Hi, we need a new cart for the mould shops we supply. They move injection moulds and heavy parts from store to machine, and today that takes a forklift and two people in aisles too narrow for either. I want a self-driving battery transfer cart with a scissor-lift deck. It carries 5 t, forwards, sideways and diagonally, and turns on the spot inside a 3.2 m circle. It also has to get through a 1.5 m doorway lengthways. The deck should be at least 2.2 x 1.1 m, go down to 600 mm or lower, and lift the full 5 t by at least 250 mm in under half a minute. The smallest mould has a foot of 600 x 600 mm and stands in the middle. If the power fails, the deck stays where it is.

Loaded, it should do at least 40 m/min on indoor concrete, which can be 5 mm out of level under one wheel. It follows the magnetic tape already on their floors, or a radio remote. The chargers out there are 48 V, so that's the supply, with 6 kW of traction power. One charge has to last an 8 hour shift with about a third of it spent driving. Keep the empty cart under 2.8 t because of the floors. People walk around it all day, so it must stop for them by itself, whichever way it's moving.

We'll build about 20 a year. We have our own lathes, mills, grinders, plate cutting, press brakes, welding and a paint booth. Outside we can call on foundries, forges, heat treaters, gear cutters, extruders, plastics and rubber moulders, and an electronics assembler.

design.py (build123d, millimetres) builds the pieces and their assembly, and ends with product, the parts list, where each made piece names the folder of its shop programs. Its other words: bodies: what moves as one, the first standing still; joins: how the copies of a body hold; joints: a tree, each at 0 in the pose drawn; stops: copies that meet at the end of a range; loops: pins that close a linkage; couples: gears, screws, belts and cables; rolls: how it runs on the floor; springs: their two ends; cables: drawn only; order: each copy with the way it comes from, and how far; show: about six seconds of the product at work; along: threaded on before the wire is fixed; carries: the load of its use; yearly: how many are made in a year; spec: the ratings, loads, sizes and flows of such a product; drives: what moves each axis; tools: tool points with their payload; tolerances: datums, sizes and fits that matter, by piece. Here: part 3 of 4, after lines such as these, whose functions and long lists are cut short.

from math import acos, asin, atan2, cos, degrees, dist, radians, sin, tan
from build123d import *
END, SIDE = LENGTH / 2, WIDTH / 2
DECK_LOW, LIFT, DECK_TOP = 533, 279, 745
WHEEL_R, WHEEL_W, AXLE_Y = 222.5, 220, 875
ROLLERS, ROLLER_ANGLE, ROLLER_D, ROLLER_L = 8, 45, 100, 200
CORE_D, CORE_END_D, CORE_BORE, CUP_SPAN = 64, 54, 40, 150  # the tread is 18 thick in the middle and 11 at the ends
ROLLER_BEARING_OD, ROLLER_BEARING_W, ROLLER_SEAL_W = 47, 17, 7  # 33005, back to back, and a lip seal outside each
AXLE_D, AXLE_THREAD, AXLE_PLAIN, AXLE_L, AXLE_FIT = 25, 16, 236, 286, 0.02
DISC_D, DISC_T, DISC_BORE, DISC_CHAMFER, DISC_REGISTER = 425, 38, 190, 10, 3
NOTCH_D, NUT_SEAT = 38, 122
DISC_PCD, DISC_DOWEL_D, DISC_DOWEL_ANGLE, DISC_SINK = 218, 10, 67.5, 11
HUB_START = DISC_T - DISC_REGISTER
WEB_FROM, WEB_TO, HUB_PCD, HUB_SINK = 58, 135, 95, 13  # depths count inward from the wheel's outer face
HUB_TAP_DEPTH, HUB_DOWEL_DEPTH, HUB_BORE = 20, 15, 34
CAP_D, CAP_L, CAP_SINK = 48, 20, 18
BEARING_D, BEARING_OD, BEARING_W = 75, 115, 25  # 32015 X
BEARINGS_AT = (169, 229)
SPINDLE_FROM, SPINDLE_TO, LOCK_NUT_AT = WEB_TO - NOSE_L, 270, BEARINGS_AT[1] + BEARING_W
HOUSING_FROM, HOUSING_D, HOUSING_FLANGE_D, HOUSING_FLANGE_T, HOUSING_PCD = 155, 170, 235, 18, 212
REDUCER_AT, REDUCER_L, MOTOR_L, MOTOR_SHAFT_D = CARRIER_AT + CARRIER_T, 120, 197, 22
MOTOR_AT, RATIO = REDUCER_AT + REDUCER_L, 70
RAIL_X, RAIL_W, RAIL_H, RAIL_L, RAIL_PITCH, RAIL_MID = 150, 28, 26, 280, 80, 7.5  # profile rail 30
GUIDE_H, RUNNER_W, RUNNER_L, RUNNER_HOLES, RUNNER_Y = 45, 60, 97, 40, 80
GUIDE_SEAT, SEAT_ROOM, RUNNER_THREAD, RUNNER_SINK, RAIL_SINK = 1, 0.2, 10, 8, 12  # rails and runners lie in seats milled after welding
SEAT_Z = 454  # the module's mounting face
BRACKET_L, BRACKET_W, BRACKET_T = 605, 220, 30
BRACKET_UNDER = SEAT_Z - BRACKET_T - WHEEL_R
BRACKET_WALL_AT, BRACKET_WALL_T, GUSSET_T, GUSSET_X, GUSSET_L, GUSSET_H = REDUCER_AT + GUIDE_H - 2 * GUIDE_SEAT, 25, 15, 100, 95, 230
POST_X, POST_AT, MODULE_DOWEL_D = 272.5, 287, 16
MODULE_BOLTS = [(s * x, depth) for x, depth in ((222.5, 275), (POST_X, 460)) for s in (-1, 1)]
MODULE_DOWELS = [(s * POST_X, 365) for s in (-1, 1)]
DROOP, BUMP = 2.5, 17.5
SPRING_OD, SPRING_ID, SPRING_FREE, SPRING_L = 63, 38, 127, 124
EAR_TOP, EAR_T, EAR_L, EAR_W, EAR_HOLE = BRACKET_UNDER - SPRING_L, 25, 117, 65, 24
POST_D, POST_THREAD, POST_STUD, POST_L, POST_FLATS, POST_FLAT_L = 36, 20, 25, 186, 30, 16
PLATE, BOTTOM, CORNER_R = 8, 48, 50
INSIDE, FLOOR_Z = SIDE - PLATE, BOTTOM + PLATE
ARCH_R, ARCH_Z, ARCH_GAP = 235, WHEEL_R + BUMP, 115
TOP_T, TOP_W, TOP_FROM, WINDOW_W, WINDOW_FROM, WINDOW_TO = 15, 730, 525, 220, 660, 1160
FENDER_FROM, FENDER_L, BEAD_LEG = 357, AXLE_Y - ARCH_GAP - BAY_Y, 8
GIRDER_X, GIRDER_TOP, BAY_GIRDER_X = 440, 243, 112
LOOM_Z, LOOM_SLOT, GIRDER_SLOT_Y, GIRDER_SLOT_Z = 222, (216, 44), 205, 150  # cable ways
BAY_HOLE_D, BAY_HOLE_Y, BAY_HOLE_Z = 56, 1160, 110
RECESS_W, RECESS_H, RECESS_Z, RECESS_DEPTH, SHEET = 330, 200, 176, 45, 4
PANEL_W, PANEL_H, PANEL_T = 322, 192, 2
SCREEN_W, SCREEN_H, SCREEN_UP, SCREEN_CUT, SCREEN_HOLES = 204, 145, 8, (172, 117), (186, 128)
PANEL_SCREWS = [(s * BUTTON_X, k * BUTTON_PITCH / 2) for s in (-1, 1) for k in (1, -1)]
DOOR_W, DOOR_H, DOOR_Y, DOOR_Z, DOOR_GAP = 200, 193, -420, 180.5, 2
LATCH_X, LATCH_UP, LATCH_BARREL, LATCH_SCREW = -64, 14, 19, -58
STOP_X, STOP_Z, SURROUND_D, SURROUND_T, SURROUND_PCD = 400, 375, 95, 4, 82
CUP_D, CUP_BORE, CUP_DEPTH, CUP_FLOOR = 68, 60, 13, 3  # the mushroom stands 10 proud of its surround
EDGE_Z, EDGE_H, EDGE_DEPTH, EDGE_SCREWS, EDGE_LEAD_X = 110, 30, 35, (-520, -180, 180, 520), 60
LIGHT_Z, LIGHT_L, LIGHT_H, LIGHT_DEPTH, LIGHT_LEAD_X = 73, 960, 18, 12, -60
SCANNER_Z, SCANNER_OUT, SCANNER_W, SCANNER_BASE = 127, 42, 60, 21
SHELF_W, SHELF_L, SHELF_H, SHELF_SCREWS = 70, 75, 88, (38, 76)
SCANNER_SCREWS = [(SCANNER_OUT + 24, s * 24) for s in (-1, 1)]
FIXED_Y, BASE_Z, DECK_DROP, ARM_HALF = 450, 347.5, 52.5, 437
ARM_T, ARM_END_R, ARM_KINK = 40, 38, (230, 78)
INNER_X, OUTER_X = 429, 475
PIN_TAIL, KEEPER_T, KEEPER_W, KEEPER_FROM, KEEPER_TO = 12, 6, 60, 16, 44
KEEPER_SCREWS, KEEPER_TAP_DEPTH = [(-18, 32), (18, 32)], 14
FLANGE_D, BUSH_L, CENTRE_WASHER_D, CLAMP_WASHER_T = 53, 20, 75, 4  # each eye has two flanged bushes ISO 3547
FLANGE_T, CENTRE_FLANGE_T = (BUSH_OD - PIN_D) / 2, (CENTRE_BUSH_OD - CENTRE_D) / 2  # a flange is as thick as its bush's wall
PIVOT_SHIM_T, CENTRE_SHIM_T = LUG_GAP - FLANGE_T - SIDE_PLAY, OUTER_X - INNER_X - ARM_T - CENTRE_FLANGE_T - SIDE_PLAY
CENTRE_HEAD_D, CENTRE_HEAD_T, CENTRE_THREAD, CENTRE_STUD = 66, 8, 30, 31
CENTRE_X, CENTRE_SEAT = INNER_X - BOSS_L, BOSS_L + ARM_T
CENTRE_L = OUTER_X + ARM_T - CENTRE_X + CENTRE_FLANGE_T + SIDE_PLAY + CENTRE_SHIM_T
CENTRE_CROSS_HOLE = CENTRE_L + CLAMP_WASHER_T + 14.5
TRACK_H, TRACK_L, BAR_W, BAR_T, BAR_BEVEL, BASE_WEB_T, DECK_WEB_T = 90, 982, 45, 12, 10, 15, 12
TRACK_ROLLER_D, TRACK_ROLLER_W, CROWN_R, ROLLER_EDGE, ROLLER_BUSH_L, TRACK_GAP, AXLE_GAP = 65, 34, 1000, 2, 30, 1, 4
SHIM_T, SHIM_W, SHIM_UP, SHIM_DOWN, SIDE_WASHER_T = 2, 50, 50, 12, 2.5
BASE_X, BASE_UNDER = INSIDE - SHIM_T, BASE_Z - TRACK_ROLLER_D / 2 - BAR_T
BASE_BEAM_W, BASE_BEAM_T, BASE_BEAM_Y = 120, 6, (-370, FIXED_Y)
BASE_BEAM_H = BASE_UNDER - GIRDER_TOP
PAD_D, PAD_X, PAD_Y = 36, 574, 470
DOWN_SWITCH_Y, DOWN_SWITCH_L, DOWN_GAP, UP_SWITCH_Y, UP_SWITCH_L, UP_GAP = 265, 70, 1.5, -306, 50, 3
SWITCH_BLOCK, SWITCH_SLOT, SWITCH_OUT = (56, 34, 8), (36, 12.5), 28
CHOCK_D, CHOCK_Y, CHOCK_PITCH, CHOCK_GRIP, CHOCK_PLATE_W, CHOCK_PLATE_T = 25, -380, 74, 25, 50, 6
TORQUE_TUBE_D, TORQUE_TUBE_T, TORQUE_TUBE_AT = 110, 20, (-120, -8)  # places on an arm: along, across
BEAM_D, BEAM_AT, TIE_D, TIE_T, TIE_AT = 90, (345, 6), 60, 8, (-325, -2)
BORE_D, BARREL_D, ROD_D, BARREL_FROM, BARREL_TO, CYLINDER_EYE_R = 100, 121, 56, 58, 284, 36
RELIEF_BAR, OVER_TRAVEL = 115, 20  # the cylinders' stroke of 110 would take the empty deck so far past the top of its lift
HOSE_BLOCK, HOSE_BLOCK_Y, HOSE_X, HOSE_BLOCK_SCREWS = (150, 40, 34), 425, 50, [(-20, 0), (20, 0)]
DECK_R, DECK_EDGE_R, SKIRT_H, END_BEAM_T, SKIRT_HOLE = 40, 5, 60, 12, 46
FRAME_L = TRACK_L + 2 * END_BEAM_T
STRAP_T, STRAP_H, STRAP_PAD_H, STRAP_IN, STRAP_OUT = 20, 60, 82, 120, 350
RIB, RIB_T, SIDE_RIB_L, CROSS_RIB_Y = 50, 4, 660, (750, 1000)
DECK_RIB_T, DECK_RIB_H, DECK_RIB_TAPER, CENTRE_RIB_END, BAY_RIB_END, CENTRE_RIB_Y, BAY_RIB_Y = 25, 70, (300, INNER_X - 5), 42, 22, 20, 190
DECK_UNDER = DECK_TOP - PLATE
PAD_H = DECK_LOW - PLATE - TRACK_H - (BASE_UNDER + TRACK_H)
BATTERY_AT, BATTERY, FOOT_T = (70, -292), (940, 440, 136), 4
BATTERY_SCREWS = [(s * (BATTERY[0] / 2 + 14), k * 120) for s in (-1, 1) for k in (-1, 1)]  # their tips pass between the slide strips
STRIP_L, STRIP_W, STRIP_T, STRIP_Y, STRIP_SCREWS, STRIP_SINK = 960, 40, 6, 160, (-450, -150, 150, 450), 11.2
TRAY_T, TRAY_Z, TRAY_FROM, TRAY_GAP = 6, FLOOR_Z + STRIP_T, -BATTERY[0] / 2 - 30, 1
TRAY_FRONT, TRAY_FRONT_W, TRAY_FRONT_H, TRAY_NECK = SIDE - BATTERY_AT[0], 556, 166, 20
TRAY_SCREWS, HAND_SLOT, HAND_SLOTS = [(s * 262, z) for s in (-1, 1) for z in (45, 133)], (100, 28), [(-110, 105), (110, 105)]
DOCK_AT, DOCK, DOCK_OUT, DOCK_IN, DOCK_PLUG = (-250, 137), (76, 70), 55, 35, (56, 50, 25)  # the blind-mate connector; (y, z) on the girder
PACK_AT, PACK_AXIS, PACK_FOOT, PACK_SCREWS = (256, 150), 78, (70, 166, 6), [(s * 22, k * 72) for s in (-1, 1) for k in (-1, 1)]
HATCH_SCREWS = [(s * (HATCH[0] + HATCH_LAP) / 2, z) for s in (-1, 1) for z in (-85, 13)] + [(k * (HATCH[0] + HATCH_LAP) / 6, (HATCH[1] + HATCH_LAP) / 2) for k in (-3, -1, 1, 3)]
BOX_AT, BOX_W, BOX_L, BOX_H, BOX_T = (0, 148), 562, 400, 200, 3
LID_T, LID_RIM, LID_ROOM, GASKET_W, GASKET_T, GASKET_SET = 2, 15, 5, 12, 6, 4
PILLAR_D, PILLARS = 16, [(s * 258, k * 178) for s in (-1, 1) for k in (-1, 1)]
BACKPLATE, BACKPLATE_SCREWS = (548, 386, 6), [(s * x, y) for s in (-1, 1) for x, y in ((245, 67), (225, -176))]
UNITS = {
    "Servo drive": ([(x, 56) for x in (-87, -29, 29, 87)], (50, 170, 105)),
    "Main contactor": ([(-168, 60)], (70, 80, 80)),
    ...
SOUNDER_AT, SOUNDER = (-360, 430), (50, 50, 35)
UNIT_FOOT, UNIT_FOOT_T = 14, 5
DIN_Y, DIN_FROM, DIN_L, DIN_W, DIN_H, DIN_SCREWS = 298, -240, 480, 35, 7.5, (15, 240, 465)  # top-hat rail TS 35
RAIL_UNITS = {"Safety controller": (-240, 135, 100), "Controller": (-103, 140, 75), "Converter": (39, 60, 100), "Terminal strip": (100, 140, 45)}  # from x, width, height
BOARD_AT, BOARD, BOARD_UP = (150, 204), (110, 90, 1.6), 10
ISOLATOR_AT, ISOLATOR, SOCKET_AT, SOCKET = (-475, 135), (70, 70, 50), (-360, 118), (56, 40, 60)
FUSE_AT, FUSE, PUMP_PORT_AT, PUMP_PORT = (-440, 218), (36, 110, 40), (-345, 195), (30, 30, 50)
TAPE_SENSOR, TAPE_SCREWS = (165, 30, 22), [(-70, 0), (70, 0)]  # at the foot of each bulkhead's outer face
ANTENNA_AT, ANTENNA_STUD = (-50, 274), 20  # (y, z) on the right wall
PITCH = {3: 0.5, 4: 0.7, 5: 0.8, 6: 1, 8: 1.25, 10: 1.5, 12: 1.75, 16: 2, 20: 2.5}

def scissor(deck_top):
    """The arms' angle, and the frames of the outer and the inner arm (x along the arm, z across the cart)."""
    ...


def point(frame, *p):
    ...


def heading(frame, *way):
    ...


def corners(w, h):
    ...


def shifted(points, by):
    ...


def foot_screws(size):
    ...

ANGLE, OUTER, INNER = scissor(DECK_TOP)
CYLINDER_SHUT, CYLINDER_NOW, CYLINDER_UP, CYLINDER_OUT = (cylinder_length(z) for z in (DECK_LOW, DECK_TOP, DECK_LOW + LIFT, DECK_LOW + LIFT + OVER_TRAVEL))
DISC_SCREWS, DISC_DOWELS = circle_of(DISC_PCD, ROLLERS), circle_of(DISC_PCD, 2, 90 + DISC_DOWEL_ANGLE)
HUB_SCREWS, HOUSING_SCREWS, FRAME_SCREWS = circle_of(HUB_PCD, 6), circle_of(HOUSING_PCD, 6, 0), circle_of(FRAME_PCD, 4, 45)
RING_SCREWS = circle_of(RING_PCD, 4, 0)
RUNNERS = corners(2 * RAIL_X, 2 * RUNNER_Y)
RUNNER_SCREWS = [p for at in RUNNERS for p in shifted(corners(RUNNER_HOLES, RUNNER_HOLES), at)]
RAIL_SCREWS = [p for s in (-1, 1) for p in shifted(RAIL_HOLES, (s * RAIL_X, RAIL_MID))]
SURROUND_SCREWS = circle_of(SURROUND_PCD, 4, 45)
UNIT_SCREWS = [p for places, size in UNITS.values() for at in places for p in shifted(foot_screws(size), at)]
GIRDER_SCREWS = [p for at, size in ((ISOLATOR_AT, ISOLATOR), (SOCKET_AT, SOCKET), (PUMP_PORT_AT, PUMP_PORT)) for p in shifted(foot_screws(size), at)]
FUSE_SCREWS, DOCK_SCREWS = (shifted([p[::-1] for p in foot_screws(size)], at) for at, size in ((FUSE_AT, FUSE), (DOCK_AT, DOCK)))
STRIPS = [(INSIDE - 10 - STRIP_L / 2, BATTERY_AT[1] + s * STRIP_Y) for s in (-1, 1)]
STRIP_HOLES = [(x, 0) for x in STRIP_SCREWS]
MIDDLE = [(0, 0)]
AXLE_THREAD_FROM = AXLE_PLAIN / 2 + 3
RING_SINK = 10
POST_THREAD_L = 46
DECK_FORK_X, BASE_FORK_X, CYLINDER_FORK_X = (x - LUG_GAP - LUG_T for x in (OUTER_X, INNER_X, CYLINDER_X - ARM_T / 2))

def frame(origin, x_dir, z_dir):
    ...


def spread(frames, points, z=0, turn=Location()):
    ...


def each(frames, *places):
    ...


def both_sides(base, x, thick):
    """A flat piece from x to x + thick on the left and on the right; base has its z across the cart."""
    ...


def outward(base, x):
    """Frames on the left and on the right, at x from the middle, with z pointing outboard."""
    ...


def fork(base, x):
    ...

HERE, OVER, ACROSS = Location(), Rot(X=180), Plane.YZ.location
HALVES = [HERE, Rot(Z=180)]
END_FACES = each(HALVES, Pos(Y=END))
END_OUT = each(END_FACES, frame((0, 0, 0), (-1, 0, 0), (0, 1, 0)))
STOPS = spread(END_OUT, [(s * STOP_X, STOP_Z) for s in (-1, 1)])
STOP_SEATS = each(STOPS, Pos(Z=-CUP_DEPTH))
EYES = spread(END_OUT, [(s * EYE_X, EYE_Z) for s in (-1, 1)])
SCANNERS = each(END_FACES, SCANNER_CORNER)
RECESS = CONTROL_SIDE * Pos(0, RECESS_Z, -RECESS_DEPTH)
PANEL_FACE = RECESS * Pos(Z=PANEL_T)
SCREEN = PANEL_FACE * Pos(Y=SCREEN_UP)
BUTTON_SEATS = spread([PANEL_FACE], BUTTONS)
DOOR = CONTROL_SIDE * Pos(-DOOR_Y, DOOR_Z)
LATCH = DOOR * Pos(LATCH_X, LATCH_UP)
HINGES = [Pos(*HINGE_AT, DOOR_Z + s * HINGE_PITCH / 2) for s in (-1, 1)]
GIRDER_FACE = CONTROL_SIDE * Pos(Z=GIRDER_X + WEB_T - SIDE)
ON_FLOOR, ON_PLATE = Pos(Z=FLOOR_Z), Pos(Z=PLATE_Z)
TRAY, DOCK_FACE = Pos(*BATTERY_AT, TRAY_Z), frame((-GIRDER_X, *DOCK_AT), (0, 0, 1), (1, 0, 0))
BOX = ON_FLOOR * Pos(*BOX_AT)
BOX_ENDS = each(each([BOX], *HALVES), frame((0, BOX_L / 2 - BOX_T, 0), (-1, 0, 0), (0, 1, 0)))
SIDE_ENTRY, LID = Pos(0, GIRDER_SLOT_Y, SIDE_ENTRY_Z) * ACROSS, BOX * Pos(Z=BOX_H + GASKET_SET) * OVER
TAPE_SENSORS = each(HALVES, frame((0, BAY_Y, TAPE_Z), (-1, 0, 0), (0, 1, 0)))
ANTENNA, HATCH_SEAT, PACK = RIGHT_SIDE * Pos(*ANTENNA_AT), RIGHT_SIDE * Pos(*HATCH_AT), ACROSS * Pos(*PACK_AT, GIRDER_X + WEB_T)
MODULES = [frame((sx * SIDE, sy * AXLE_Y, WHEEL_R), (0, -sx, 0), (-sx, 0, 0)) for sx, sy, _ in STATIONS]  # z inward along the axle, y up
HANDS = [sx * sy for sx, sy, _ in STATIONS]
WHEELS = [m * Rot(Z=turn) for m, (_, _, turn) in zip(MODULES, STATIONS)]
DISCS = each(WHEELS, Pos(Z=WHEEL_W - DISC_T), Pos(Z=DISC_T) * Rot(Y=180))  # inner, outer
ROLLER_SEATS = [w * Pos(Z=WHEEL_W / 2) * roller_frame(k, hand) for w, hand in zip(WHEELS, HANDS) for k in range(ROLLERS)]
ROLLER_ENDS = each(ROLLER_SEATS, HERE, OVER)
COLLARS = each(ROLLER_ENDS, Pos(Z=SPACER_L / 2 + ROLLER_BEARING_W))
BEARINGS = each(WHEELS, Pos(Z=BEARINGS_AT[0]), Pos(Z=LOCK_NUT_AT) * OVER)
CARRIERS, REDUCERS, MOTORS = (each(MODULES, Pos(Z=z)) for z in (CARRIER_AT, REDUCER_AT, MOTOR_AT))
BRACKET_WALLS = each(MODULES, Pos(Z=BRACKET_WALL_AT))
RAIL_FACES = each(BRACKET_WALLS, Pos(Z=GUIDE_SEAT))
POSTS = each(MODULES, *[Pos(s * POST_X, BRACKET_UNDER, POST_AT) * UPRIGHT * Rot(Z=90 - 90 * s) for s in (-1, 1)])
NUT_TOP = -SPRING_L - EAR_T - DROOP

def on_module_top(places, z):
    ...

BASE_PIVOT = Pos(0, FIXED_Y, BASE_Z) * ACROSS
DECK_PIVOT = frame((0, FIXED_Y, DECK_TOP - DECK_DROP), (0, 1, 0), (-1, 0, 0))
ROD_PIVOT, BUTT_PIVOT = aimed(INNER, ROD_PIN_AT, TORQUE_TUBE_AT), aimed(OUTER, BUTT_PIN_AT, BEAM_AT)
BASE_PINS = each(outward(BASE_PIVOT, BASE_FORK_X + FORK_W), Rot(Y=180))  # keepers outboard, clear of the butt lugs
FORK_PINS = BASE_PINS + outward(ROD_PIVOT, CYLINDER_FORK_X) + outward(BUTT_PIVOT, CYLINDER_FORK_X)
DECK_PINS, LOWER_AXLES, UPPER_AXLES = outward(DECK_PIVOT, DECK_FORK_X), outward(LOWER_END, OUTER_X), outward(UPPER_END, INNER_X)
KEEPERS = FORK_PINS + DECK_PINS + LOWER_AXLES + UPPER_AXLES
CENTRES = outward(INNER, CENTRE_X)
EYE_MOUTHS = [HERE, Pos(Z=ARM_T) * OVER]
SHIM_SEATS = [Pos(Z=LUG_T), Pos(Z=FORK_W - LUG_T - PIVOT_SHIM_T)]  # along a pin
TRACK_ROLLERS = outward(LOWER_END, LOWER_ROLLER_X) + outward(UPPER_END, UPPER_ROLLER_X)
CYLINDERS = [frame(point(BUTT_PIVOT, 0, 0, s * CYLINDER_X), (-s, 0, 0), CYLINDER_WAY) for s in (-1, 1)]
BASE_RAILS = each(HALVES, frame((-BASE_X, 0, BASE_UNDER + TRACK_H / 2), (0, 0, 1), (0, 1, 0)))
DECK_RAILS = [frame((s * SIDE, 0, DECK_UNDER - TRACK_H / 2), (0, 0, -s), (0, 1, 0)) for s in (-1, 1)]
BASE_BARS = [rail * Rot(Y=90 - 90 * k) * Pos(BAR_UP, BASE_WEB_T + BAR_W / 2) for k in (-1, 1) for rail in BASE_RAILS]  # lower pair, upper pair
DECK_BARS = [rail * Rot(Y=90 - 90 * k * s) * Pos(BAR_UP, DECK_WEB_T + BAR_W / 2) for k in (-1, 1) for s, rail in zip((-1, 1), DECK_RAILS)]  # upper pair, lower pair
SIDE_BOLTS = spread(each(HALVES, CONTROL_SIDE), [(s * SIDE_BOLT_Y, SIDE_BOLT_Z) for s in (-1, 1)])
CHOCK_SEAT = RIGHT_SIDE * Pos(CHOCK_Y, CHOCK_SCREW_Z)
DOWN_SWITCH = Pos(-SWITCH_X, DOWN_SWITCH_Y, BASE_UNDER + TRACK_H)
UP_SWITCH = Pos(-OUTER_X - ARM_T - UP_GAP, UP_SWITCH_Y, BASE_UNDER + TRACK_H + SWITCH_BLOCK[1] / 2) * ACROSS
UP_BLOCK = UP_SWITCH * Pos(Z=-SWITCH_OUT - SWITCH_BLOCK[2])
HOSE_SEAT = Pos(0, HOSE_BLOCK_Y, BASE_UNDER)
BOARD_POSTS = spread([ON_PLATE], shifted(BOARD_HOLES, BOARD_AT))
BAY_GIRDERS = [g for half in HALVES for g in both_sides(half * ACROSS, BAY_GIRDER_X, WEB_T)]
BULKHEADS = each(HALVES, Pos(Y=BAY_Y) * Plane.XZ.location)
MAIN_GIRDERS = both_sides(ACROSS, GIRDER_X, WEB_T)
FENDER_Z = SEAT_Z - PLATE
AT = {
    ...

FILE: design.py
    "Corner fender": each(HALVES, Pos(Z=FENDER_Z), Pos(Z=SEAT_Z) * Rot(Y=180)),
    "Top plate": each(HALVES, Pos(Z=SEAT_Z)),
    "Weld bead": [half * Pos(s * TOP_W / 2, AXLE_Y + k * (ARCH_GAP + FENDER_L / 2), SEAT_Z) * Rot(Z=90 - 90 * s) for k in (1, -1) for half in HALVES for s in (1, -1)],
    "Recess": [RECESS],
    "Door stop": [DOOR * Pos(0, -DOOR_H / 2, -PLATE - SHEET)],
    "Hinge pin": HINGES,
    "Hinge socket": HINGES,
    "Door": [DOOR * Pos(Z=-PLATE)],
    "Latch case": [LATCH],
    "Latch handle": [LATCH],
    "Latch tongue": [LATCH * Pos(Z=-PLATE - 3.1)],
    "Latch screw": [LATCH * Pos(0, LATCH_SCREW, -PLATE) * OVER],
    "Tongue screw": [LATCH * Pos(Z=-PLATE - 3.1) * OVER],
    "Loom grommet": each(BULKHEADS, Pos(Y=LOOM_Z)) + [MAIN_GIRDERS[0] * Pos(GIRDER_SLOT_Y, GIRDER_SLOT_Z)],
    "Bay grommet": each(BAY_GIRDERS, Pos(BAY_HOLE_Y, BAY_HOLE_Z)),
    # fittings on the ends
    "Stop surround": STOPS,
    "Surround screw": spread(STOPS, SURROUND_SCREWS, SURROUND_T),
    "Stop switch": STOP_SEATS + BUTTON_SEATS[4:5],
    "Stop mushroom": STOP_SEATS + BUTTON_SEATS[4:5],
    "Button nut": each(STOP_SEATS, Pos(Z=-CUP_FLOOR) * OVER) + each(BUTTON_SEATS, Pos(Z=-PANEL_T) * OVER),
    "Eye bolt": EYES,
    "Eye nut": each(EYES, Pos(Z=-PLATE) * OVER),
    "Safety edge": each(END_FACES, Pos(Z=EDGE_Z)),
    "Edge screw": spread(END_OUT, [(x, EDGE_Z) for x in EDGE_SCREWS], -PLATE, OVER),
    "Light strip": each(END_FACES, Pos(Z=LIGHT_Z)),
    "Lead bush": spread(END_OUT, [(-EDGE_LEAD_X, EDGE_Z), (-LIGHT_LEAD_X, LIGHT_Z)], -PLATE),
    "Edge clip": each(HALVES, Pos(PLATE / 2 - SIDE, AXLE_Y + ARCH_R, SCANNER_Z + SHEET + 11)),
    "Scanner bracket": SCANNERS,
    "Bracket screw": spread(each(SCANNERS, ACROSS), [(0, z) for z in SHELF_SCREWS], SHEET),
    "Scanner base": each(SCANNERS, Pos(Z=SHEET)),
    "Scanner head": each(SCANNERS, Pos(Z=SHEET)),
    "Scanner screw": spread(SCANNERS, SCANNER_SCREWS, SHEET + SCANNER_BASE),
    "Tape sensor": TAPE_SENSORS,
    "Sensor screw": spread(TAPE_SENSORS, TAPE_SCREWS, TAPE_SENSOR[2]),
    "Antenna": [ANTENNA],
    "Antenna nut": [ANTENNA * Pos(Z=-PLATE) * OVER],
    # control panel
    "Panel": [RECESS],
    "Panel screw": spread([PANEL_FACE], PANEL_SCREWS),
    "Screen": [SCREEN],
    "Screen glass": [SCREEN],
    "Screen screw": spread([SCREEN], corners(*SCREEN_HOLES), -PANEL_T, OVER),
    "Selector switch": BUTTON_SEATS[:3],
    "Start button": BUTTON_SEATS[3:4],
    "Key switch": BUTTON_SEATS[5:],
    # wheels
    "Right disc": [d for k, d in enumerate(DISCS) if HANDS[k // 2] > 0],
    "Left disc": [d for k, d in enumerate(DISCS) if HANDS[k // 2] < 0],
    "Hub": each(WHEELS, Pos(Z=HUB_START)),
    "Disc screw": spread(DISCS, DISC_SCREWS, DISC_T - DISC_SINK),
    "Disc dowel": spread(DISCS, DISC_DOWELS, DISC_REGISTER - HUB_DOWEL_DEPTH + 1),
    "Roller core": ROLLER_SEATS,
    "Tread": ROLLER_SEATS,
    "Roller cone": each(COLLARS, OVER),
    "Roller cup": each(ROLLER_ENDS, Pos(Z=CUP_SPAN / 2 + ROLLER_BEARING_W) * OVER),
    "Roller spacer": ROLLER_SEATS,
    "Roller seal": each(COLLARS, Pos(Z=0.5)),
    "Roller collar": COLLARS,
    "Roller axle": ROLLER_SEATS,
    "Axle nut": each(ROLLER_ENDS, Pos(Z=NUT_SEAT)),
    "Hub screw": spread(WHEELS, HUB_SCREWS, WEB_FROM + HUB_SINK, OVER),
    "Hub cap": each(WHEELS, Pos(Z=WEB_FROM + CAP_SINK) * OVER),
    "Cap screw": each(WHEELS, Pos(Z=WEB_FROM + CAP_SINK - CAP_L + HUB_SINK) * OVER),
    # wheel modules
    "Spindle": each(WHEELS, Pos(Z=SPINDLE_FROM)),
    "Bearing cone": BEARINGS,
    "Bearing cup": BEARINGS,
    "Shaft seal": each(MODULES, Pos(Z=HOUSING_FROM + 1)),
    "Lock nut": each(WHEELS, Pos(Z=LOCK_NUT_AT)),
    "Bearing housing": each(MODULES, Pos(Z=HOUSING_FROM)),
    "Housing screw": spread(CARRIERS, HOUSING_SCREWS, -HOUSING_FLANGE_T, OVER),
    "Carrier": CARRIERS,
    "Spring ear": each(POSTS, Pos(0, 0, -SPRING_L - EAR_T)),
    "Reducer case": REDUCERS,
    "Reducer output": each(WHEELS, Pos(Z=REDUCER_AT)),
    "Reducer input": REDUCERS,
    "Drive ring": CARRIERS,
    "Ring screw": spread(REDUCERS, RING_SCREWS),
    "Reducer screw": spread(CARRIERS, FRAME_SCREWS, RING_SINK, OVER),
    "Motor stator": MOTORS,
    "Motor rotor": MOTORS,
    "Motor screw": spread(MOTORS, FRAME_SCREWS, 12),
    "Runner block": spread(RAIL_FACES, RUNNERS, 0, OVER),
    "Runner screw": spread(CARRIERS, RUNNER_SCREWS, RUNNER_SINK, OVER),
    "Guide rail": spread(RAIL_FACES, [(s * RAIL_X, RAIL_MID) for s in (-1, 1)], 0, OVER),
    "Rail screw": spread(RAIL_FACES, RAIL_SCREWS, RAIL_SINK - RAIL_H, OVER),
    "Bracket plate": each(MODULES, Pos(Y=SEAT_Z - WHEEL_R) * Rot(X=90)),

    "Bracket wall": BRACKET_WALLS,
    "Gusset": each(BRACKET_WALLS, *[frame((s * GUSSET_X - GUSSET_T / 2, BRACKET_UNDER, BRACKET_WALL_T), (0, 0, 1), (1, 0, 0)) for s in (-1, 1)]),
    "Spring post": POSTS,
    "Suspension spring": each(POSTS, Pos(Z=-SPRING_L)),
    "Post nut": each(POSTS, Pos(Z=NUT_TOP) * OVER),
    "Post lock nut": each(POSTS, Pos(Z=NUT_TOP - 18) * OVER),
    "Module dowel": on_module_top(MODULE_DOWELS, SEAT_Z + TOP_T - 40),
    "Module washer": on_module_top(MODULE_BOLTS, SEAT_Z + TOP_T),
    "Module bolt": on_module_top(MODULE_BOLTS, SEAT_Z + TOP_T + 3),
    # lift
    "Base web": BASE_RAILS[:1],
    "Chock web": BASE_RAILS[1:],
    "Track bar": BASE_BARS[:2] + BASE_BARS[3:],
    "Switch bar": BASE_BARS[2:3],
    "Switch block": [UP_BLOCK],
    "Track beam": [Pos(0, BASE_BEAM_Y[0], GIRDER_TOP + BASE_BEAM_H / 2) * ACROSS],
    "Base beam": [Pos(0, BASE_BEAM_Y[1], GIRDER_TOP + BASE_BEAM_H / 2) * ACROSS],
    "Rest pad": spread([HERE], corners(2 * PAD_X, 2 * PAD_Y), BASE_UNDER + TRACK_H),
    "Pivot lug": fork(BASE_PIVOT, BASE_FORK_X) + fork(DECK_PIVOT, DECK_FORK_X),
    "Chock": [CHOCK_SEAT * Pos(Y=-CHOCK_PITCH / 2)],
    "Chock plate": [CHOCK_SEAT],
    "Chock screw": [CHOCK_SEAT * Pos(Z=CHOCK_PLATE_T)],
    "Down switch": [DOWN_SWITCH * Pos(Z=PAD_H - DOWN_GAP)],
    "Up switch": [UP_SWITCH],
    "Switch nut": [DOWN_SWITCH, UP_BLOCK * OVER, UP_BLOCK * Pos(Z=SWITCH_BLOCK[2])],
    "Side washer": SIDE_BOLTS,
    "Side bolt": each(SIDE_BOLTS, Pos(Z=SIDE_WASHER_T)),
    "Shim": each(SIDE_BOLTS, Pos(Z=-PLATE - SHIM_T)),
    "Hose block": [HOSE_SEAT],
    "Block screw": spread([HOSE_SEAT], HOSE_BLOCK_SCREWS, HOSE_BLOCK[2]),
    "Left outer arm": both_sides(OUTER, OUTER_X, ARM_T)[:1],
    "Right outer arm": both_sides(OUTER, OUTER_X, ARM_T)[1:],
    "Left inner arm": both_sides(INNER, INNER_X, ARM_T)[:1],
    "Right inner arm": both_sides(INNER, INNER_X, ARM_T)[1:],
    "Torque tube": [INNER * Pos(*TORQUE_TUBE_AT, -INNER_X)],
    "Cylinder beam": [OUTER * Pos(*BEAM_AT, -OUTER_X)],
    "Tie tube": [OUTER * Pos(*TIE_AT, -OUTER_X)],
    "Rod lug": fork(ROD_PIVOT, CYLINDER_FORK_X),
    "Butt lug": fork(BUTT_PIVOT, CYLINDER_FORK_X),
    "Pivot bush": each(outward(BASE_PIVOT, INNER_X) + outward(DECK_PIVOT, OUTER_X), *EYE_MOUTHS),
    "Pivot shim": each(BASE_PINS, SHIM_SEATS[0]) + each(DECK_PINS, SHIM_SEATS[1]) + each(FORK_PINS[4:], *SHIM_SEATS) + each(TRACK_ROLLERS, Pos(Z=-FLANGE_T - PIVOT_SHIM_T)),
    "Fork pin": FORK_PINS,
    "Deck pin": DECK_PINS,
    "Lower axle": LOWER_AXLES,
    "Upper axle": UPPER_AXLES,
    "Keeper": KEEPERS,
    "Keeper screw": spread(KEEPERS, KEEPER_SCREWS, -KEEPER_T, OVER),
    "Centre pin": CENTRES,
    "Centre boss": CENTRES,
    "Centre bush": each(outward(OUTER, OUTER_X), *EYE_MOUTHS),
    "Centre shim": [c * Pos(Z=z) for z in (CENTRE_SEAT, CENTRE_L - CENTRE_SHIM_T) for c in CENTRES],
    "Clamp washer": each(CENTRES, Pos(Z=CENTRE_L)),
    "Castle nut": each(CENTRES, Pos(Z=CENTRE_L + CLAMP_WASHER_T)),
    "Spring pin": each(CENTRES, Pos(-20, 0, CENTRE_CROSS_HOLE) * Rot(Y=90)),
    "Track roller": each(TRACK_ROLLERS, Pos(Z=TRACK_ROLLER_W) * OVER),
    "Roller bush": TRACK_ROLLERS,
    "Cylinder barrel": CYLINDERS,
    "Cylinder rod": each(CYLINDERS, Pos(Z=CYLINDER_NOW)),
    # deck
    "Deck plate": [Pos(Z=DECK_UNDER)],
    "Deck skirt": each(END_FACES, Pos(Z=DECK_TOP - SKIRT_H)),
    "Deck web": DECK_RAILS,
    "Deck strap": [s for half in HALVES for s in both_sides(half * Pos(Z=DECK_UNDER) * ACROSS, SIDE, STRAP_T)],
    "Deck bar": DECK_BARS,
    "Deck end beam": each(HALVES, Pos(0, FRAME_L / 2, DECK_UNDER - TRACK_H / 2) * Plane.XZ.location),
    "Side rib": spread([HERE], corners(2 * INSIDE - RIB, FRAME_L + SIDE_RIB_L), DECK_UNDER - RIB / 2, Rot(X=90)),
    "Cross rib": spread(HALVES, [(0, y) for y in CROSS_RIB_Y], DECK_UNDER - RIB / 2, ACROSS),
    "Centre rib": [Pos(0, CENTRE_RIB_Y + DECK_RIB_T / 2, DECK_UNDER) * Plane.XZ.location],
    "Bay rib": [Pos(0, s * BAY_RIB_Y + DECK_RIB_T / 2, DECK_UNDER) * Plane.XZ.location for s in (-1, 1)],
    # supply and controls
    "Slide strip": spread([ON_FLOOR], STRIPS),
    "Strip screw": spread(spread([ON_FLOOR], STRIPS), STRIP_HOLES, STRIP_T - 0.5),
    "Battery tray": [TRAY],
    "Tray screw": spread([TRAY * ACROSS], TRAY_SCREWS, TRAY_FRONT + TRAY_T),
    "Battery": [TRAY * Pos(Z=TRAY_T)],
    "Battery screw": spread([TRAY], BATTERY_SCREWS, TRAY_T + FOOT_T),
    "Battery dock": [DOCK_FACE],
    "Dock screw": spread([DOCK_FACE], foot_screws(DOCK), UNIT_FOOT_T),
    "Power pack": [PACK],
    "Pack screw": spread([PACK], PACK_SCREWS, PACK_FOOT[2]),
    "Hatch": [HATCH_SEAT],
    "Hatch screw": spread([HATCH_SEAT], HATCH_SCREWS, SHEET),
    "Floor screw": spread([BOX], BACKPLATE_SCREWS, BACKPLATE[2]),
    "Backplate": [BOX],
    **{name: spread([ON_PLATE], places) for name, (places, _) in UNITS.items()},
    "Unit screw": spread([ON_PLATE], UNIT_SCREWS, UNIT_FOOT_T),
    "Top-hat rail": [ON_PLATE * Pos(DIN_FROM, DIN_Y)],
    "Top-hat screw": spread([ON_PLATE], [(DIN_FROM + x, DIN_Y) for x in DIN_SCREWS], 1),
    **{name: [ON_PLATE * Pos(x, DIN_Y)] for name, (x, _, _) in RAIL_UNITS.items()},
    "Board spacer": BOARD_POSTS,
    "Output board": [ON_PLATE * Pos(*BOARD_AT, BOARD_UP)],
    "Board screw": each(BOARD_POSTS, Pos(Z=BOARD_UP + BOARD[2])),
    "Isolator": [GIRDER_FACE * Pos(-ISOLATOR_AT[0], ISOLATOR_AT[1])],
    "Charge socket": [GIRDER_FACE * Pos(-SOCKET_AT[0], SOCKET_AT[1])],
    "Main fuse": [GIRDER_FACE * Pos(-FUSE_AT[0], FUSE_AT[1]) * Rot(Z=90)],
    "Pump port": [GIRDER_FACE * Pos(-PUMP_PORT_AT[0], PUMP_PORT_AT[1])],
    "Girder screw": spread([GIRDER_FACE], [(-y, z) for y, z in GIRDER_SCREWS + FUSE_SCREWS], UNIT_FOOT_T),
    "Sounder": [ON_FLOOR * Pos(*SOUNDER_AT)],
    "Sounder screw": spread([ON_FLOOR], shifted(foot_screws(SOUNDER), SOUNDER_AT), UNIT_FOOT_T),
    "End entry": each(BOX_ENDS, Pos(0, LOOM_Z - FLOOR_Z, BOX_T) * Rot(Z=180)),
    "Panel entry": [SIDE_ENTRY * Pos(Z=-BOX_W / 2) * OVER],
    "Pump entry": [SIDE_ENTRY * Pos(Z=BOX_W / 2)],
    "Box lid": [LID],
    "Lid gasket": [LID],
    "Lid screw": spread([LID], PILLARS, -LID_T, OVER),
}


def placed(name, piece):
    return [place * piece for place in AT[name]]


def copies(*names):
    return [f"{name}-{k + 1}" for name in names for k in range(len(AT[name]))]


def share(k, parts, *names):
    """The k-th of so many equal shares of the copies of these pieces."""
    return [c for name in names for n in [len(AT[name]) // parts] for c in copies(name)[k * n:(k + 1) * n]]


def place_of(copy):
    name, _, number = copy.rpartition("-")
    return AT[name][int(number) - 1]


def discs_of(m):
    return share(m // 2, 2, "Right disc" if HANDS[m] > 0 else "Left disc")


# ------------------------------------------------------------------ pieces
S355, S235, C45, ALLOY, WEAR = "structural steel S355", "mild steel S235", "steel C45", "alloy steel 42CrMo4", "wear steel 450 HB"
GREY, RED, NICKEL, ZINC, BLACK = "#b7bcc6 paint", "#e5291c paint", "nickel", "zinc steel", "blackened steel"


def made(material, finish, *names, **more):
    return {name: {"folder": name.lower().replace(" ", "_"), "material": material, "finish": finish, **more} for name in names}


def thread(male, d, start, end, at=(0, 0), pitch=None):
    return {"male": male, "d": d, "pitch": pitch or PITCH[d], "from": [*at, start], "to": [*at, end]}


def tapped_holes(d, start, end, places):
    return [thread(False, d, start, end, at) for at in places]


def bought(name, finish, grams, **more):
    return {"bought": name, "finish": finish, "grams": grams, **more}


STANDARD = {
    "Latch screw": "ISO4762 M4x12", "Tongue screw": "ISO7380 M5x8", "Surround screw": "ISO7380 M4x12", "Eye nut": "ISO4032 M12",
    "Edge screw": "ISO4762 M5x16", "Bracket screw": "ISO7380 M5x10", "Scanner screw": "ISO4762 M4x25", "Panel screw": "ISO4762 M4x6",
    "Screen screw": "ISO4762 M4x8", "Disc screw": "ISO4762 M10x40", "Disc dowel": "ISO2338 10x30", "Sensor screw": "ISO4762 M4x30",
    "Hub screw": "ISO4762 M12x80", "Cap screw": "ISO4762 M12x55", "Housing screw": "ISO4762 M12x40", "Reducer screw": "ISO4762 M8x35",
    "Ring screw": "ISO4762 M8x40", "Motor screw": "ISO4762 M8x30", "Runner screw": "ISO4762 M8x30", "Rail screw": "ISO4762 M8x30", "Post nut": "ISO4032 M20",
    "Post lock nut": "ISO4035 M20", "Module dowel": "ISO2338 16x40", "Module washer": "ISO7089 M20", "Module bolt": "ISO4017 M20x45",
    "Chock screw": "ISO4762 M6x14", "Side bolt": "ISO4017 M12x25", "Side washer": "ISO7089 M12", "Block screw": "ISO4762 M6x40", "Keeper screw": "ISO4762 M8x16",
    "Battery screw": "ISO4762 M6x10", "Floor screw": "ISO4762 M8x14", "Unit screw": "ISO4762 M4x10", "Top-hat screw": "ISO4762 M4x6",
    "Board screw": "ISO4762 M3x16", "Girder screw": "ISO4762 M4x12", "Tray screw": "ISO7380 M8x14", "Switch nut": "ISO4035 M12x1",
    "Antenna nut": "ISO4035 M12x1", "Strip screw": "ISO10642 M5x12", "Dock screw": "ISO4762 M4x12", "Sounder screw": "ISO4762 M4x12", "Lid screw": "ISO7380 M6x12",
    "Pack screw": "ISO4762 M8x16", "Hatch screw": "ISO7380 M6x12",
}
MOTOR = "servo motor 48 V 1500 W 3000 rpm 4.8 N m, frame 130, with 24 V brake and incremental encoder"
REDUCER = "planetary reducer 70:1, frame 130, splined shaft ISO 14 8 x 32 x 38"
BEARING = "tapered roller bearing 32015 X, 75 x 115 x 25"
ROLLER_BEARING = "tapered roller bearing 33005, 25 x 47 x 17, 42 kN static, greased"
CYLINDER = "hydraulic cylinder 100 bore, 56 rod, 110 stroke, 210 bar, single acting, with bushed eyes, wiper and hose-burst valve"
STOP_BUTTON = "emergency stop switch 22 mm, 2 NC, 24 V"
SCANNER = "safety laser scanner 270 degrees, with switched warning and stop fields and Ethernet, 24 V 4 W"
TOUCH_SCREEN = "touch screen 7 inch, 24 V 8 W"
LATCH_SET = "quarter-turn door latch with detent"
BUTTON_THREAD = [thread(True, 22, 0, -14, pitch=1)]

PIECES = {
    **made(S355, GREY, "Floor", "Control girder", "Main girder", "Bulkhead", "Control wall", "Side wall", "Bay girder", "End wall", "Inner fender",
           "Corner fender", "Top plate", "Door", "Carrier", "Spring ear", "Bracket wall", "Gusset", "Base web", "Chock web", "Switch block", "Track beam",
           "Base beam", "Rest pad", "Pivot lug", "Left outer arm", "Right outer arm", "Left inner arm", "Right inner arm", "Centre boss", "Torque tube",
           "Cylinder beam", "Tie tube", "Rod lug", "Butt lug", "Tray guide", "Beam seat"),
    **made(WEAR, GREY, "Track bar"),
    **made(WEAR, GREY, "Switch bar", threads=[{"male": False, "d": 12, "pitch": 1, "from": [-BAR_T / 2, 0, DOWN_SWITCH_Y], "to": [BAR_T / 2, 0, DOWN_SWITCH_Y]}]),
    **made(S355, GREY, "Bracket plate", threads=tapped_holes(POST_THREAD, 0, BRACKET_T, MODULE_BOLTS + [(s * POST_X, POST_AT) for s in (-1, 1)])),
    **made(S235, GREY, "Recess", "Door stop", "Hinge pin", "Hinge socket", "Scanner bracket", "Panel", "Cable tray", "Battery tray", "Box end", "Box side", "Lid pillar", "Box lid", "Hatch"),
    **made(S355, RED, "Deck plate", "Deck skirt", "Deck web", "Deck strap", "Deck end beam", "Side rib", "Cross rib", "Centre rib", "Bay rib"),
    **made(WEAR, RED, "Deck bar", folder="track_bar"),
    **made(S355, ZINC, "Keeper", "Clamp washer", "Chock", "Chock plate"),
    **made(C45, NICKEL, "Right disc", "Left disc", "Hub", "Hub cap"),
    **made(C45, BLACK, "Bearing housing", "Drive ring"),
    **made(C45, "steel", "Roller core"),
    **made(ALLOY, "steel", "Roller spacer"),
    **made(C45, ZINC, "Roller collar"),
    **made(ALLOY, BLACK, "Spindle", "Fork pin", "Deck pin", "Lower axle", "Upper axle", "Centre pin", "Track roller"),
    **made(ALLOY, BLACK, "Roller axle", threads=[thread(True, AXLE_THREAD, s * AXLE_L / 2, s * AXLE_THREAD_FROM) for s in (-1, 1)]),
    **made(ALLOY, BLACK, "Spring post", threads=[thread(True, POST_THREAD, 4, POST_STUD), thread(True, POST_THREAD, -POST_L, POST_THREAD_L - POST_L)]),
    **made("rubber", "#c8b43c plastic", "Tread"),  # cast polyurethane (AU) of 60 Shore D, cured on its core; 18.4 kN squeezes it 10 %, and 17 % at a hand-over
    **made("acetal (POM)", "black plastic", "Stop surround", "Slide strip"),
    **made("aluminium 5052-H32", "aluminium", "Backplate"),
    **made("FR4", "green", "Output board"),
    **{name: {"bought": size} for name, size in STANDARD.items()},
    "Panel screw": {"bought": STANDARD["Panel screw"], "finish": BLACK},
    "Weld bead": bought("MAG welding wire ISO 14341-A G3Si1, laid as an 8 mm fillet and painted with the chassis", GREY, 68, material=S355),
    "Latch case": bought(LATCH_SET, "chrome", 90, threads=tapped_holes(4, 0, 5, [(0, LATCH_SCREW)])),
    "Latch handle": bought(LATCH_SET, "chrome", 35, threads=tapped_holes(5, -PLATE - 3.1, 0, MIDDLE)),
    "Latch tongue": bought("latch tongue 45 mm", ZINC, 18),
    "Loom grommet": bought("oval grommet 216 x 44", "black rubber", 35, material="rubber NBR"),
    "Bay grommet": bought("grommet 56", "black rubber", 12, material="rubber NBR"),
    "Lead bush": bought("snap bush for a 9 mm hole", "black plastic", 0.5, material="PA6"),
    "Edge clip": bought("edge clip for 8 mm plate, with cable eye", "black plastic", 3, material="PA6"),
    **{name: bought("split cable entry 204 x 26, IP54", "black rubber", 70, material="rubber NBR") for name in ("End entry", "Panel entry", "Pump entry")},
    "Lid gasket": bought("self-adhesive closed-cell foam strip 12 x 6", "black rubber", 20, material="foam"),
    "Shim": bought("slotted steel shim for M12, 50 x 62 x 2", "steel", 42),
    "Stop switch": bought(STOP_BUTTON, "black plastic", 40, threads=BUTTON_THREAD),
    "Stop mushroom": bought(STOP_BUTTON, "#e8301e plastic", 12),
    "Selector switch": bought("selector switch 22 mm, spring return, two contacts each way, 24 V", "black plastic", 40, threads=BUTTON_THREAD),
    "Start button": bought("push button 22 mm with lamp, 24 V", "#129a66 plastic", 35, threads=BUTTON_THREAD),
    "Key switch": bought("key switch 22 mm with key, two contacts, 24 V", "chrome", 60, threads=BUTTON_THREAD),
    "Button nut": bought("panel nut M22 x 1", "black plastic", 3, threads=[thread(False, 22, 0, 5, pitch=1)]),
    # for lashing, not for lifting the cart
    "Eye bolt": bought("eye bolt DIN 580 M12", ZINC, 180, threads=[thread(True, 12, 0, -20.5)]),
    "Safety edge": bought("safety edge 30 x 35 on its aluminium carrier, 24 V", "black rubber", 1300,
                          threads=[{"male": False, "d": 5, "pitch": PITCH[5], "from": [x, 0, 0], "to": [x, 10, 0]} for x in EDGE_SCREWS]),
    "Light strip": bought("self-adhesive LED strip in silicone, 24 V 8 W", "#f2b4d2 plastic", 200),
    "Scanner base": bought(SCANNER, "#e2e5e8 plastic", 110),
    "Scanner head": bought(SCANNER, "black plastic", 70),
    "Screen": bought(TOUCH_SCREEN, "#55575c plastic", 520, threads=tapped_holes(4, 0, 7, corners(*SCREEN_HOLES))),
    "Screen glass": bought(TOUCH_SCREEN, "#8a8684 plastic", 60),
    "Roller cone": bought(ROLLER_BEARING, "steel", 88),
    "Roller cup": bought(ROLLER_BEARING, "steel", 42),
    "Roller seal": bought("radial shaft seal 35 x 47 x 7 with dust lip", "black rubber", 9, material="rubber NBR"),
    "Axle nut": bought("flanged lock nut DIN 6926 M16, class 10", ZINC, 48, threads=[thread(False, AXLE_THREAD, 0, 19.6)]),
    "Bearing cone": bought(BEARING, "steel", 620),
    "Bearing cup": bought(BEARING, "steel", 280),
    "Shaft seal": bought("radial shaft seal 90 x 115 x 12", "black rubber", 70, material="rubber NBR"),
    "Lock nut": bought("self-locking shaft nut KM 15, M75 x 2", "steel", 300, threads=[thread(False, BEARING_D, 0, 13, pitch=2)]),
    "Reducer case": bought(REDUCER, BLACK, 6200, threads=tapped_holes(8, 0, 18, FRAME_SCREWS) + tapped_holes(8, REDUCER_L, REDUCER_L - 25, FRAME_SCREWS)),
    "Reducer output": bought(REDUCER, "steel", 2000),
    "Reducer input": bought(REDUCER, "steel", 800),
    "Motor stator": bought(MOTOR, "black paint", 7500),
    "Motor rotor": bought(MOTOR, "steel", 2800),
    "Runner block": bought("linear guide block HGH30CA with double seals and scrapers", "steel", 880, threads=tapped_holes(8, GUIDE_H, GUIDE_H - RUNNER_THREAD, corners(RUNNER_HOLES, RUNNER_HOLES))),
    "Guide rail": bought("linear guide rail HGR30 x 280", "steel", 1250),
    "Suspension spring": bought(f"die spring ISO 10243 extra heavy, {SPRING_OD} x {SPRING_FREE} free length, 565 N/mm", BLACK, 1300, material="spring steel"),
    "Down switch": bought("inductive proximity switch M12 x 70, 2 mm range, 24 V", NICKEL, 40, threads=[thread(True, 12, 0, -DOWN_SWITCH_L, pitch=1)]),
    "Up switch": bought("inductive proximity switch M12 x 50, 6 mm range, 24 V", NICKEL, 30, threads=[thread(True, 12, 0, -UP_SWITCH_L, pitch=1)]),
    "Pivot bush": bought("flanged bush 40 x 44 x 20, steel with PTFE fabric, 180 MPa", "steel", 50),
    "Centre bush": bought("flanged bush 60 x 65 x 20, steel with PTFE fabric, 180 MPa", "steel", 85),
    "Roller bush": bought("flanged bush 40 x 44 x 30, steel with PTFE fabric, 180 MPa", "steel", 75),
    "Pivot shim": bought("pack of shim rings DIN 988 40 x 50, 0 to 6 thick", "steel", 15),
    "Centre shim": bought("pack of shim rings DIN 988 60 x 75, 0 to 7 thick", "steel", 41),
    "Castle nut": bought("thin castle nut DIN 937 M30 x 1.5", ZINC, 110, threads=[thread(False, CENTRE_THREAD, 0, 11, pitch=1.5)]),
    "Spring pin": bought("spring pin ISO 8752 6 x 40", BLACK, 6),
    "Cylinder barrel": bought(CYLINDER, "#3a3c40 paint", 12500),
    "Cylinder rod": bought(CYLINDER, "chrome", 7000),
    "Battery": bought("lithium iron phosphate battery pack 48 V 200 Ah with protection board and thermistors, in a sealed steel case, IP65", "#2d4f8e paint", 90000),
    "Power pack": bought(f"hydraulic power pack 48 V 2.2 kW, 5 L/min, relief sealed at {RELIEF_BAR} bar, 3 L tank, start contactor with auxiliary contact, and lowering valve, IP65", "#3a3c40 paint", 19000),
    "Hose block": bought("steel manifold, four G1/4 ports, 250 bar", ZINC, 1400),
    "Pump port": bought("hand-pump coupling with check valve, bleed screw and cap, 250 bar", ZINC, 350),
    "Battery dock": bought("floating blind-mate drawer connector 48 V 200 A with charge and data contacts, IP67", "#9a9da2 plastic", 450),
    "Servo drive": bought("servo drive 48 V 40 A, limited to 45 A, CAN, separate 24 V 4 W logic supply, safe torque off, brake output", "black paint", 900),
    "Main contactor": bought("main contactor 48 V 200 A with mirror contact, 24 V coil", "black plastic", 750),
    "Main fuse": bought("fuse holder with 200 A main fuse and 10 A control fuse, 58 V, IP67", "black plastic", 150),
    "Precharge resistor": bought("precharge resistor 47 ohm 50 W", "aluminium", 60),
    "Precharge relay": bought("precharge relay 60 V DC 10 A, normally open, 24 V coil", "black plastic", 60),
    "Fuse block": bought("fuse block 58 V, 4 x 50 A and 80 A", "black plastic", 350),
    "Minus bar": bought("bus bar 250 A, 7 studs", "brass", 300),
    "Sounder": bought("sounder 24 V 2 W, IP67", "black plastic", 60),
    "Top-hat rail": bought("top-hat rail TS 35 x 7.5, 480 long", ZINC, 160),
    "Controller": bought("vehicle controller 24 V 8 W with CAN, RS232 and Ethernet, rail clip", "#5b6068 plastic", 450),
    "Radio receiver": bought("safety radio remote receiver 24 V 2 W, CAN, two-channel contacts for stop, raise and lower", "#d9822b plastic", 180),
    "Antenna": bought("puck antenna 433 MHz on an M12 stud, with coaxial lead, IP67", "black plastic", 70, threads=[thread(True, 12, 0, -ANTENNA_STUD, pitch=1)]),
    "Tape sensor": bought("magnetic guide sensor, 160 wide, 10 to 60 mm over the tape, CAN, 24 V 1 W, IP67", "black plastic", 250),
    "Safety controller": bought("modular safety controller 24 V 10 W, 48 inputs, eight pulse-tested two-pole 2 A outputs, four signal outputs, CAN, rail clip", "#e3c51c plastic", 850),
    "Converter": bought("DC converter 48 V to 24 V 240 W, rail clip", "aluminium", 900),
    "Terminal strip": bought("terminal strip 40 ways 24 V, rail clip", "#9a9da2 plastic", 350),
    "Board spacer": bought("nylon spacer 3.2 x 6 x 10", "white plastic", 0.3),
    "Isolator": bought("battery isolator switch 48 V 250 A, IP67", "#c0281e plastic", 300),
    "Charge socket": bought("charging socket 48 V 120 A with pilot contact and cap, IP67", "#9a9da2 plastic", 150),
}

# ------------------------------------------------------------------ bodies, joins and joints
UP, DOWN, PLUS_X, MINUS_X, PLUS_Y, MINUS_Y = (0, 0, 1), (0, 0, -1), (1, 0, 0), (-1, 0, 0), (0, 1, 0), (0, -1, 0)
WHEEL_NAMES = ["front left", "rear left", "front right", "rear right"]
SIDES = ["left", "right"]
TRACK_NAMES = [f"{level} {side} roller" for level in ("lower", "upper") for side in SIDES]
OUTER_ARMS, INNER_ARMS = copies("Left outer arm", "Right outer arm"), copies("Left inner arm", "Right inner arm")
BASE_WEBS, BASE_BEAMS, BARS = copies("Base web", "Chock web"), copies("Track beam", "Base beam"), copies("Track bar", "Deck bar")
BASE_LOWER, BASE_UPPER, DECK_UPPER, DECK_LOWER = BARS[:2], ["Switch bar-1", BARS[2]], BARS[3:5], BARS[5:]
DECK_RIBS = copies("Centre rib", "Bay rib")
SIDE_WALLS, GIRDERS = copies("Control wall", "Side wall"), copies("Control girder", "Main girder")
BASE_LUGS, DECK_LUGS = share(0, 2, "Pivot lug"), share(1, 2, "Pivot lug")
BASE_SHIMS, DECK_SHIMS, BUTT_SHIMS, ROLLER_SHIMS = share(0, 6, "Pivot shim"), share(1, 6, "Pivot shim"), share(1, 3, "Pivot shim"), share(2, 3, "Pivot shim")


def kept(pair):
    """The keepers and screws of a pair of pins: base, rod, butt, deck, lower axle, upper axle."""
    return share(pair, 6, "Keeper", "Keeper screw")


BODIES = {
    "chassis": ["Floor-1"],
    "inner arms": INNER_ARMS + copies("Torque tube", "Rod lug", "Upper axle", "Centre pin", "Centre boss", "Centre shim", "Clamp washer", "Castle nut", "Spring pin")
    + share(0, 2, "Pivot bush") + share(1, 3, "Fork pin") + kept(1) + kept(5),
    "outer arms": OUTER_ARMS + copies("Cylinder beam", "Tie tube", "Butt lug", "Lower axle", "Centre bush") + share(1, 2, "Pivot bush") + share(2, 3, "Fork pin")
    + BUTT_SHIMS + kept(2) + kept(4),
    "deck": copies("Deck plate", "Deck skirt", "Deck web", "Deck strap", "Deck end beam", "Side rib", "Cross rib", "Deck pin") + DECK_RIBS + DECK_UPPER + DECK_LOWER + DECK_LUGS + DECK_SHIMS + kept(3),
    "door": copies("Door", "Hinge socket", "Latch case", "Latch screw"),
    "latch": copies("Latch handle", "Latch tongue", "Tongue screw"),
    **{name: share(k, 4, "Track roller", "Roller bush") + [ROLLER_SHIMS[k]] for k, name in enumerate(TRACK_NAMES)},
    **{f"{side} {part}": share(k, 2, f"Cylinder {part}") for k, side in enumerate(SIDES) for part in ("barrel", "rod")},
    **{f"roller {k + 1}": share(k, 4 * ROLLERS, "Roller core", "Tread", "Roller cup", "Roller seal") for k in range(4 * ROLLERS)},
}


def joined(how, firsts, seconds):
    """Each of firsts to one of seconds, which share the firsts equally."""
    return [[a, seconds[k * len(seconds) // len(firsts)], how] for k, a in enumerate(firsts)]


def hinge(name, on, moves, place, **more):
    return {"name": name, "type": "hinge", "on": on, "moves": moves, "at": point(place, 0, 0, 0), "axis": heading(place, 0, 0, 1), **more}


# Welds are MAG fillets, but torque tube, cylinder beam and the tracks' bars are welded through their bevels, and the hinges by TIG.
# Only the beads beside the top plates are drawn
# The box is welded tight all round.
# Every screw and plain nut is set with medium thread locker; the guides' screws are of grade 12.9; the axle nuts take 80 N m.
JOINS = [
    *joined("weld", GIRDERS + copies("Bulkhead") + SIDE_WALLS, ["Floor-1"]),
    *[[a, b, "weld"] for a in GIRDERS + SIDE_WALLS for b in copies("Bulkhead")],
    *[j for name in ("Bulkhead", "End wall", "Top plate") for j in joined("weld", copies("Bay girder"), copies(name))],
    *[j for name in ("Bulkhead", "End wall") for j in joined("weld", copies("Top plate"), copies(name))],
    *[j for name in ("End wall", "Top plate") for j in joined("weld", copies("Corner fender"), copies(name))],
    *joined("weld", copies("Weld bead"), copies("Top plate") * 2),
    *joined("weld", copies("Weld bead"), copies("Corner fender") + [f"Inner fender-{k}" for k in (4, 2, 1, 3)]),
    *joined("weld", copies("Bay girder"), copies("Cable tray")),
    *joined("weld", copies("Tray guide", "Box end", "Box side", "Lid pillar"), ["Floor-1"]),
    *[[a, b, "weld"] for a in copies("Box end") for b in copies("Box side")],
    *[["Beam seat-1", b, "weld"] for b in ("Side wall-1", "Bulkhead-2")],
    ["Lid gasket-1", "Box lid-1", "glue"],
    ["Chock-1", "Chock plate-1", "weld"],
    *joined("weld", copies("Inner fender"), SIDE_WALLS),
    *[j for name in ("Bulkhead", "Top plate") for j in joined("weld", copies("Inner fender"), copies(name)[::-1] * 2)],
    *joined("weld", copies("Recess", "Door stop", "Hinge pin"), ["Control wall-1"]),
    *joined("weld", copies("Hinge socket"), ["Door-1"]),
    *joined("press", copies("Lead bush"), copies("End wall")),
    *joined("clamp", copies("Edge clip"), copies("End wall")),
    *joined("glue", copies("Light strip"), copies("End wall")),
    *joined("weld", copies("Spring ear"), copies("Carrier")),
    *joined("weld", copies("Bracket wall"), copies("Bracket plate")),
    *[j for name in ("Bracket wall", "Bracket plate") for j in joined("weld", copies("Gusset"), copies(name))],
    *joined("overmould", copies("Tread"), copies("Roller core")),
    *[j for name in ("Roller cup", "Roller seal") for j in joined("press", copies(name), copies("Roller core"))],
    *joined("press", copies("Disc dowel"), copies("Hub")),
    *joined("press", copies("Module dowel"), copies("Bracket plate")),
    *joined("press", copies("Bearing cone"), copies("Spindle")),
    *[j for name in ("Bearing cup", "Shaft seal") for j in joined("press", copies(name), copies("Bearing housing"))],
    *[[a, b, "weld"] for a in BASE_WEBS + BASE_LOWER for b in BASE_BEAMS],
    *[j for bars in (BASE_LOWER, BASE_UPPER) for j in joined("weld", bars, BASE_WEBS)],
    *joined("weld", copies("Rest pad"), BASE_UPPER),
    ["Switch block-1", "Switch bar-1", "weld"],
    *joined("weld", BASE_LUGS, ["Base beam-1"]),
    *joined("weld", INNER_ARMS + copies("Rod lug"), ["Torque tube-1"]),
    *joined("weld", OUTER_ARMS + copies("Butt lug"), ["Cylinder beam-1"]),
    *joined("weld", OUTER_ARMS, ["Tie tube-1"]),
    *joined("weld", copies("Centre boss"), INNER_ARMS),
    *joined("press", copies("Pivot bush"), INNER_ARMS + OUTER_ARMS[::-1]),
    *joined("press", copies("Centre bush"), OUTER_ARMS),
    *[j for seats in (INNER_ARMS, copies("Centre boss")) for j in joined("press", copies("Centre pin"), seats)],
    *joined("press", copies("Spring pin"), copies("Centre pin")),
    *joined("press", copies("Roller bush"), copies("Track roller")),
    *joined("weld", copies("Deck skirt", "Deck web", "Deck end beam", "Side rib", "Cross rib") + DECK_RIBS + DECK_UPPER + DECK_LUGS, ["Deck plate-1"]),
    *[j for bars in (DECK_LOWER, DECK_UPPER) for j in joined("weld", bars, copies("Deck web"))],
    *[[a, b, "weld"] for a in copies("Deck web") + DECK_UPPER for b in copies("Deck end beam") + DECK_RIBS],
    *[[a, b, "weld"] for a in DECK_LOWER for b in copies("Deck end beam")],
    *joined("weld", copies("Deck skirt"), copies("Deck end beam")),
    *joined("weld", copies("Deck strap"), copies("Deck skirt")),
    *joined("weld", copies("Deck strap"), copies("Deck web") + copies("Deck web")[::-1]),
    *joined("weld", copies("Side rib"), copies("Deck end beam")[::-1] * 2),
    *[[f"Cross rib-{k + 1}", f"Side rib-{side + 2 - k // 2}", "weld"] for k in range(4) for side in (0, 2)],

    *joined("weld", DECK_LUGS, ["Deck end beam-1"]),
    *joined("clamp", copies(*RAIL_UNITS), ["Top-hat rail-1"]),
]

FALL, RISE = (scissor(z)[0] - ANGLE for z in (DECK_LOW, DECK_LOW + LIFT + OVER_TRAVEL))
STROKE = [CYLINDER_SHUT - CYLINDER_NOW, CYLINDER_OUT - CYLINDER_NOW]
DOOR_SWING = 180
JOINTS = [
    hinge("inner arms", "chassis", "inner arms", BASE_PIVOT * Pos(Z=-INNER_X - ARM_T / 2), range=[-RISE, -FALL]),
    hinge("outer arms", "inner arms", "outer arms", OUTER * Pos(Z=-OUTER_X - ARM_T / 2), range=[2 * FALL, 2 * RISE]),
    hinge("deck", "outer arms", "deck", OUTER * Pos(ARM_HALF, 0, -OUTER_X - ARM_T / 2), range=[-RISE, -FALL]),
    *[hinge(name, "outer arms" if k < 2 else "inner arms", name, TRACK_ROLLERS[k] * Pos(Z=TRACK_ROLLER_W / 2)) for k, name in enumerate(TRACK_NAMES)],
    *[hinge(f"{side} barrel", "outer arms", f"{side} barrel", c * ACROSS) for side, c in zip(SIDES, CYLINDERS)],
    *[{**hinge(name, f"{side} barrel", f"{side} rod", c * Pos(Z=BARREL_TO)), "type": "slide", "range": STROKE} for name, side, c in zip(("lift", "second cylinder"), SIDES, CYLINDERS)],
    hinge("door", "chassis", "door", HINGES[0], range=[0, DOOR_SWING], after={"latch": 90}, lifts_off=True, holds_by="hand"),
    hinge("latch", "door", "latch", LATCH, range=[0, 90], holds_by=["Latch case-1", "Latch handle-1"]),
]
LOOPS = [
    *[{"between": ["chassis" if k < 2 else "deck", name], "type": "slot", "along": PLUS_Y, "at": point(TRACK_ROLLERS[k], 0, 0, TRACK_ROLLER_W / 2), "axis": PLUS_X}
      for k, name in enumerate(TRACK_NAMES)],
    *[{"between": [f"{side} rod", "inner arms"], "at": point(c, 0, 0, CYLINDER_NOW), "axis": PLUS_X} for side, c in zip(SIDES, CYLINDERS)],
]
STOPS_AT = [{"joint": "lift", "at": STROKE[0], "between": [DECK_LOWER[0], "Rest pad-1"]},
            {"joint": "lift", "at": STROKE[1], "between": ["Cylinder rod-1", "Cylinder barrel-1"]},
            {"joint": "door", "at": 0, "between": ["Door-1", "Door stop-1"]}]
# The rated load asks up to 105 bar with friction, 82 kN on a 100 bore; the relief opens at 110 % of that. 5 L/min into two cylinders gives 5.3 mm/s.
# The scissor has no guard, so the safety controller feeds pump and valve only while a key is held; the sounder is on meanwhile.
DRIVES = [{"joint": name, "by": share(k, 2, "Cylinder barrel", "Cylinder rod"), "rated": 82000, "peak": 90000, "speed": 5.3, "brake": True}
          for k, name in enumerate(("lift", "second cylinder"))]
COUPLES, SPRINGS = [], []
for m, name in enumerate(WHEEL_NAMES):
    carrier, wheel, rotor = f"{name} carrier", f"{name} wheel", f"{name} rotor"
    BODIES[carrier] = share(m, 4, "Carrier", "Spring ear", "Runner block", "Runner screw", "Bearing housing", "Housing screw", "Bearing cup", "Shaft seal",
                            "Drive ring", "Ring screw", "Reducer case", "Reducer screw", "Motor stator", "Motor screw")
    BODIES[wheel] = discs_of(m) + share(m, 4, "Hub", "Disc screw", "Disc dowel", "Roller cone", "Roller spacer", "Roller collar", "Roller axle", "Axle nut",
                                        "Hub screw", "Hub cap", "Cap screw", "Spindle", "Bearing cone", "Lock nut", "Reducer output")
    BODIES[rotor] = share(m, 4, "Motor rotor", "Reducer input")
    JOINTS += [
        {"name": f"{name} suspension", "type": "slide", "on": "chassis", "moves": carrier, "at": point(RAIL_FACES[m], RAIL_X, 0, -RAIL_H / 2), "axis": UP, "range": [-DROOP, BUMP]},
        {**hinge(wheel, carrier, wheel, MODULES[m] * Pos(Z=sum(BEARINGS_AT) / 2)), "axis": PLUS_X},
        {**hinge(rotor, carrier, rotor, MOTORS[m]), "axis": PLUS_X},
        *[hinge(f"roller {k + 1}", wheel, f"roller {k + 1}", ROLLER_SEATS[k]) for k in range(m * ROLLERS, (m + 1) * ROLLERS)],
    ]
    ear, nut, post = (share(m, 4, piece)[0] for piece in ("Spring ear", "Post nut", "Spring post"))
    STOPS_AT += [{"joint": f"{name} suspension", "at": -DROOP, "between": [ear, nut]}, {"joint": f"{name} suspension", "at": BUMP, "between": [ear, post]}]
    COUPLES.append({"follows": rotor, "drive": wheel, "ratio": RATIO, "between": share(m, 4, "Reducer input", "Reducer output"), "unit": True})
    DRIVES.append({"joint": wheel, "by": share(m, 4, "Motor stator", "Motor rotor"), "rated": 180, "peak": 450, "speed": 257, "brake": True})
    SPRINGS += [{"copy": c, "from": [carrier, point(place_of(c), 0, 0, 0)], "to": ["chassis", point(place_of(c), 0, 0, SPRING_L)]} for c in share(m, 4, "Suspension spring")]
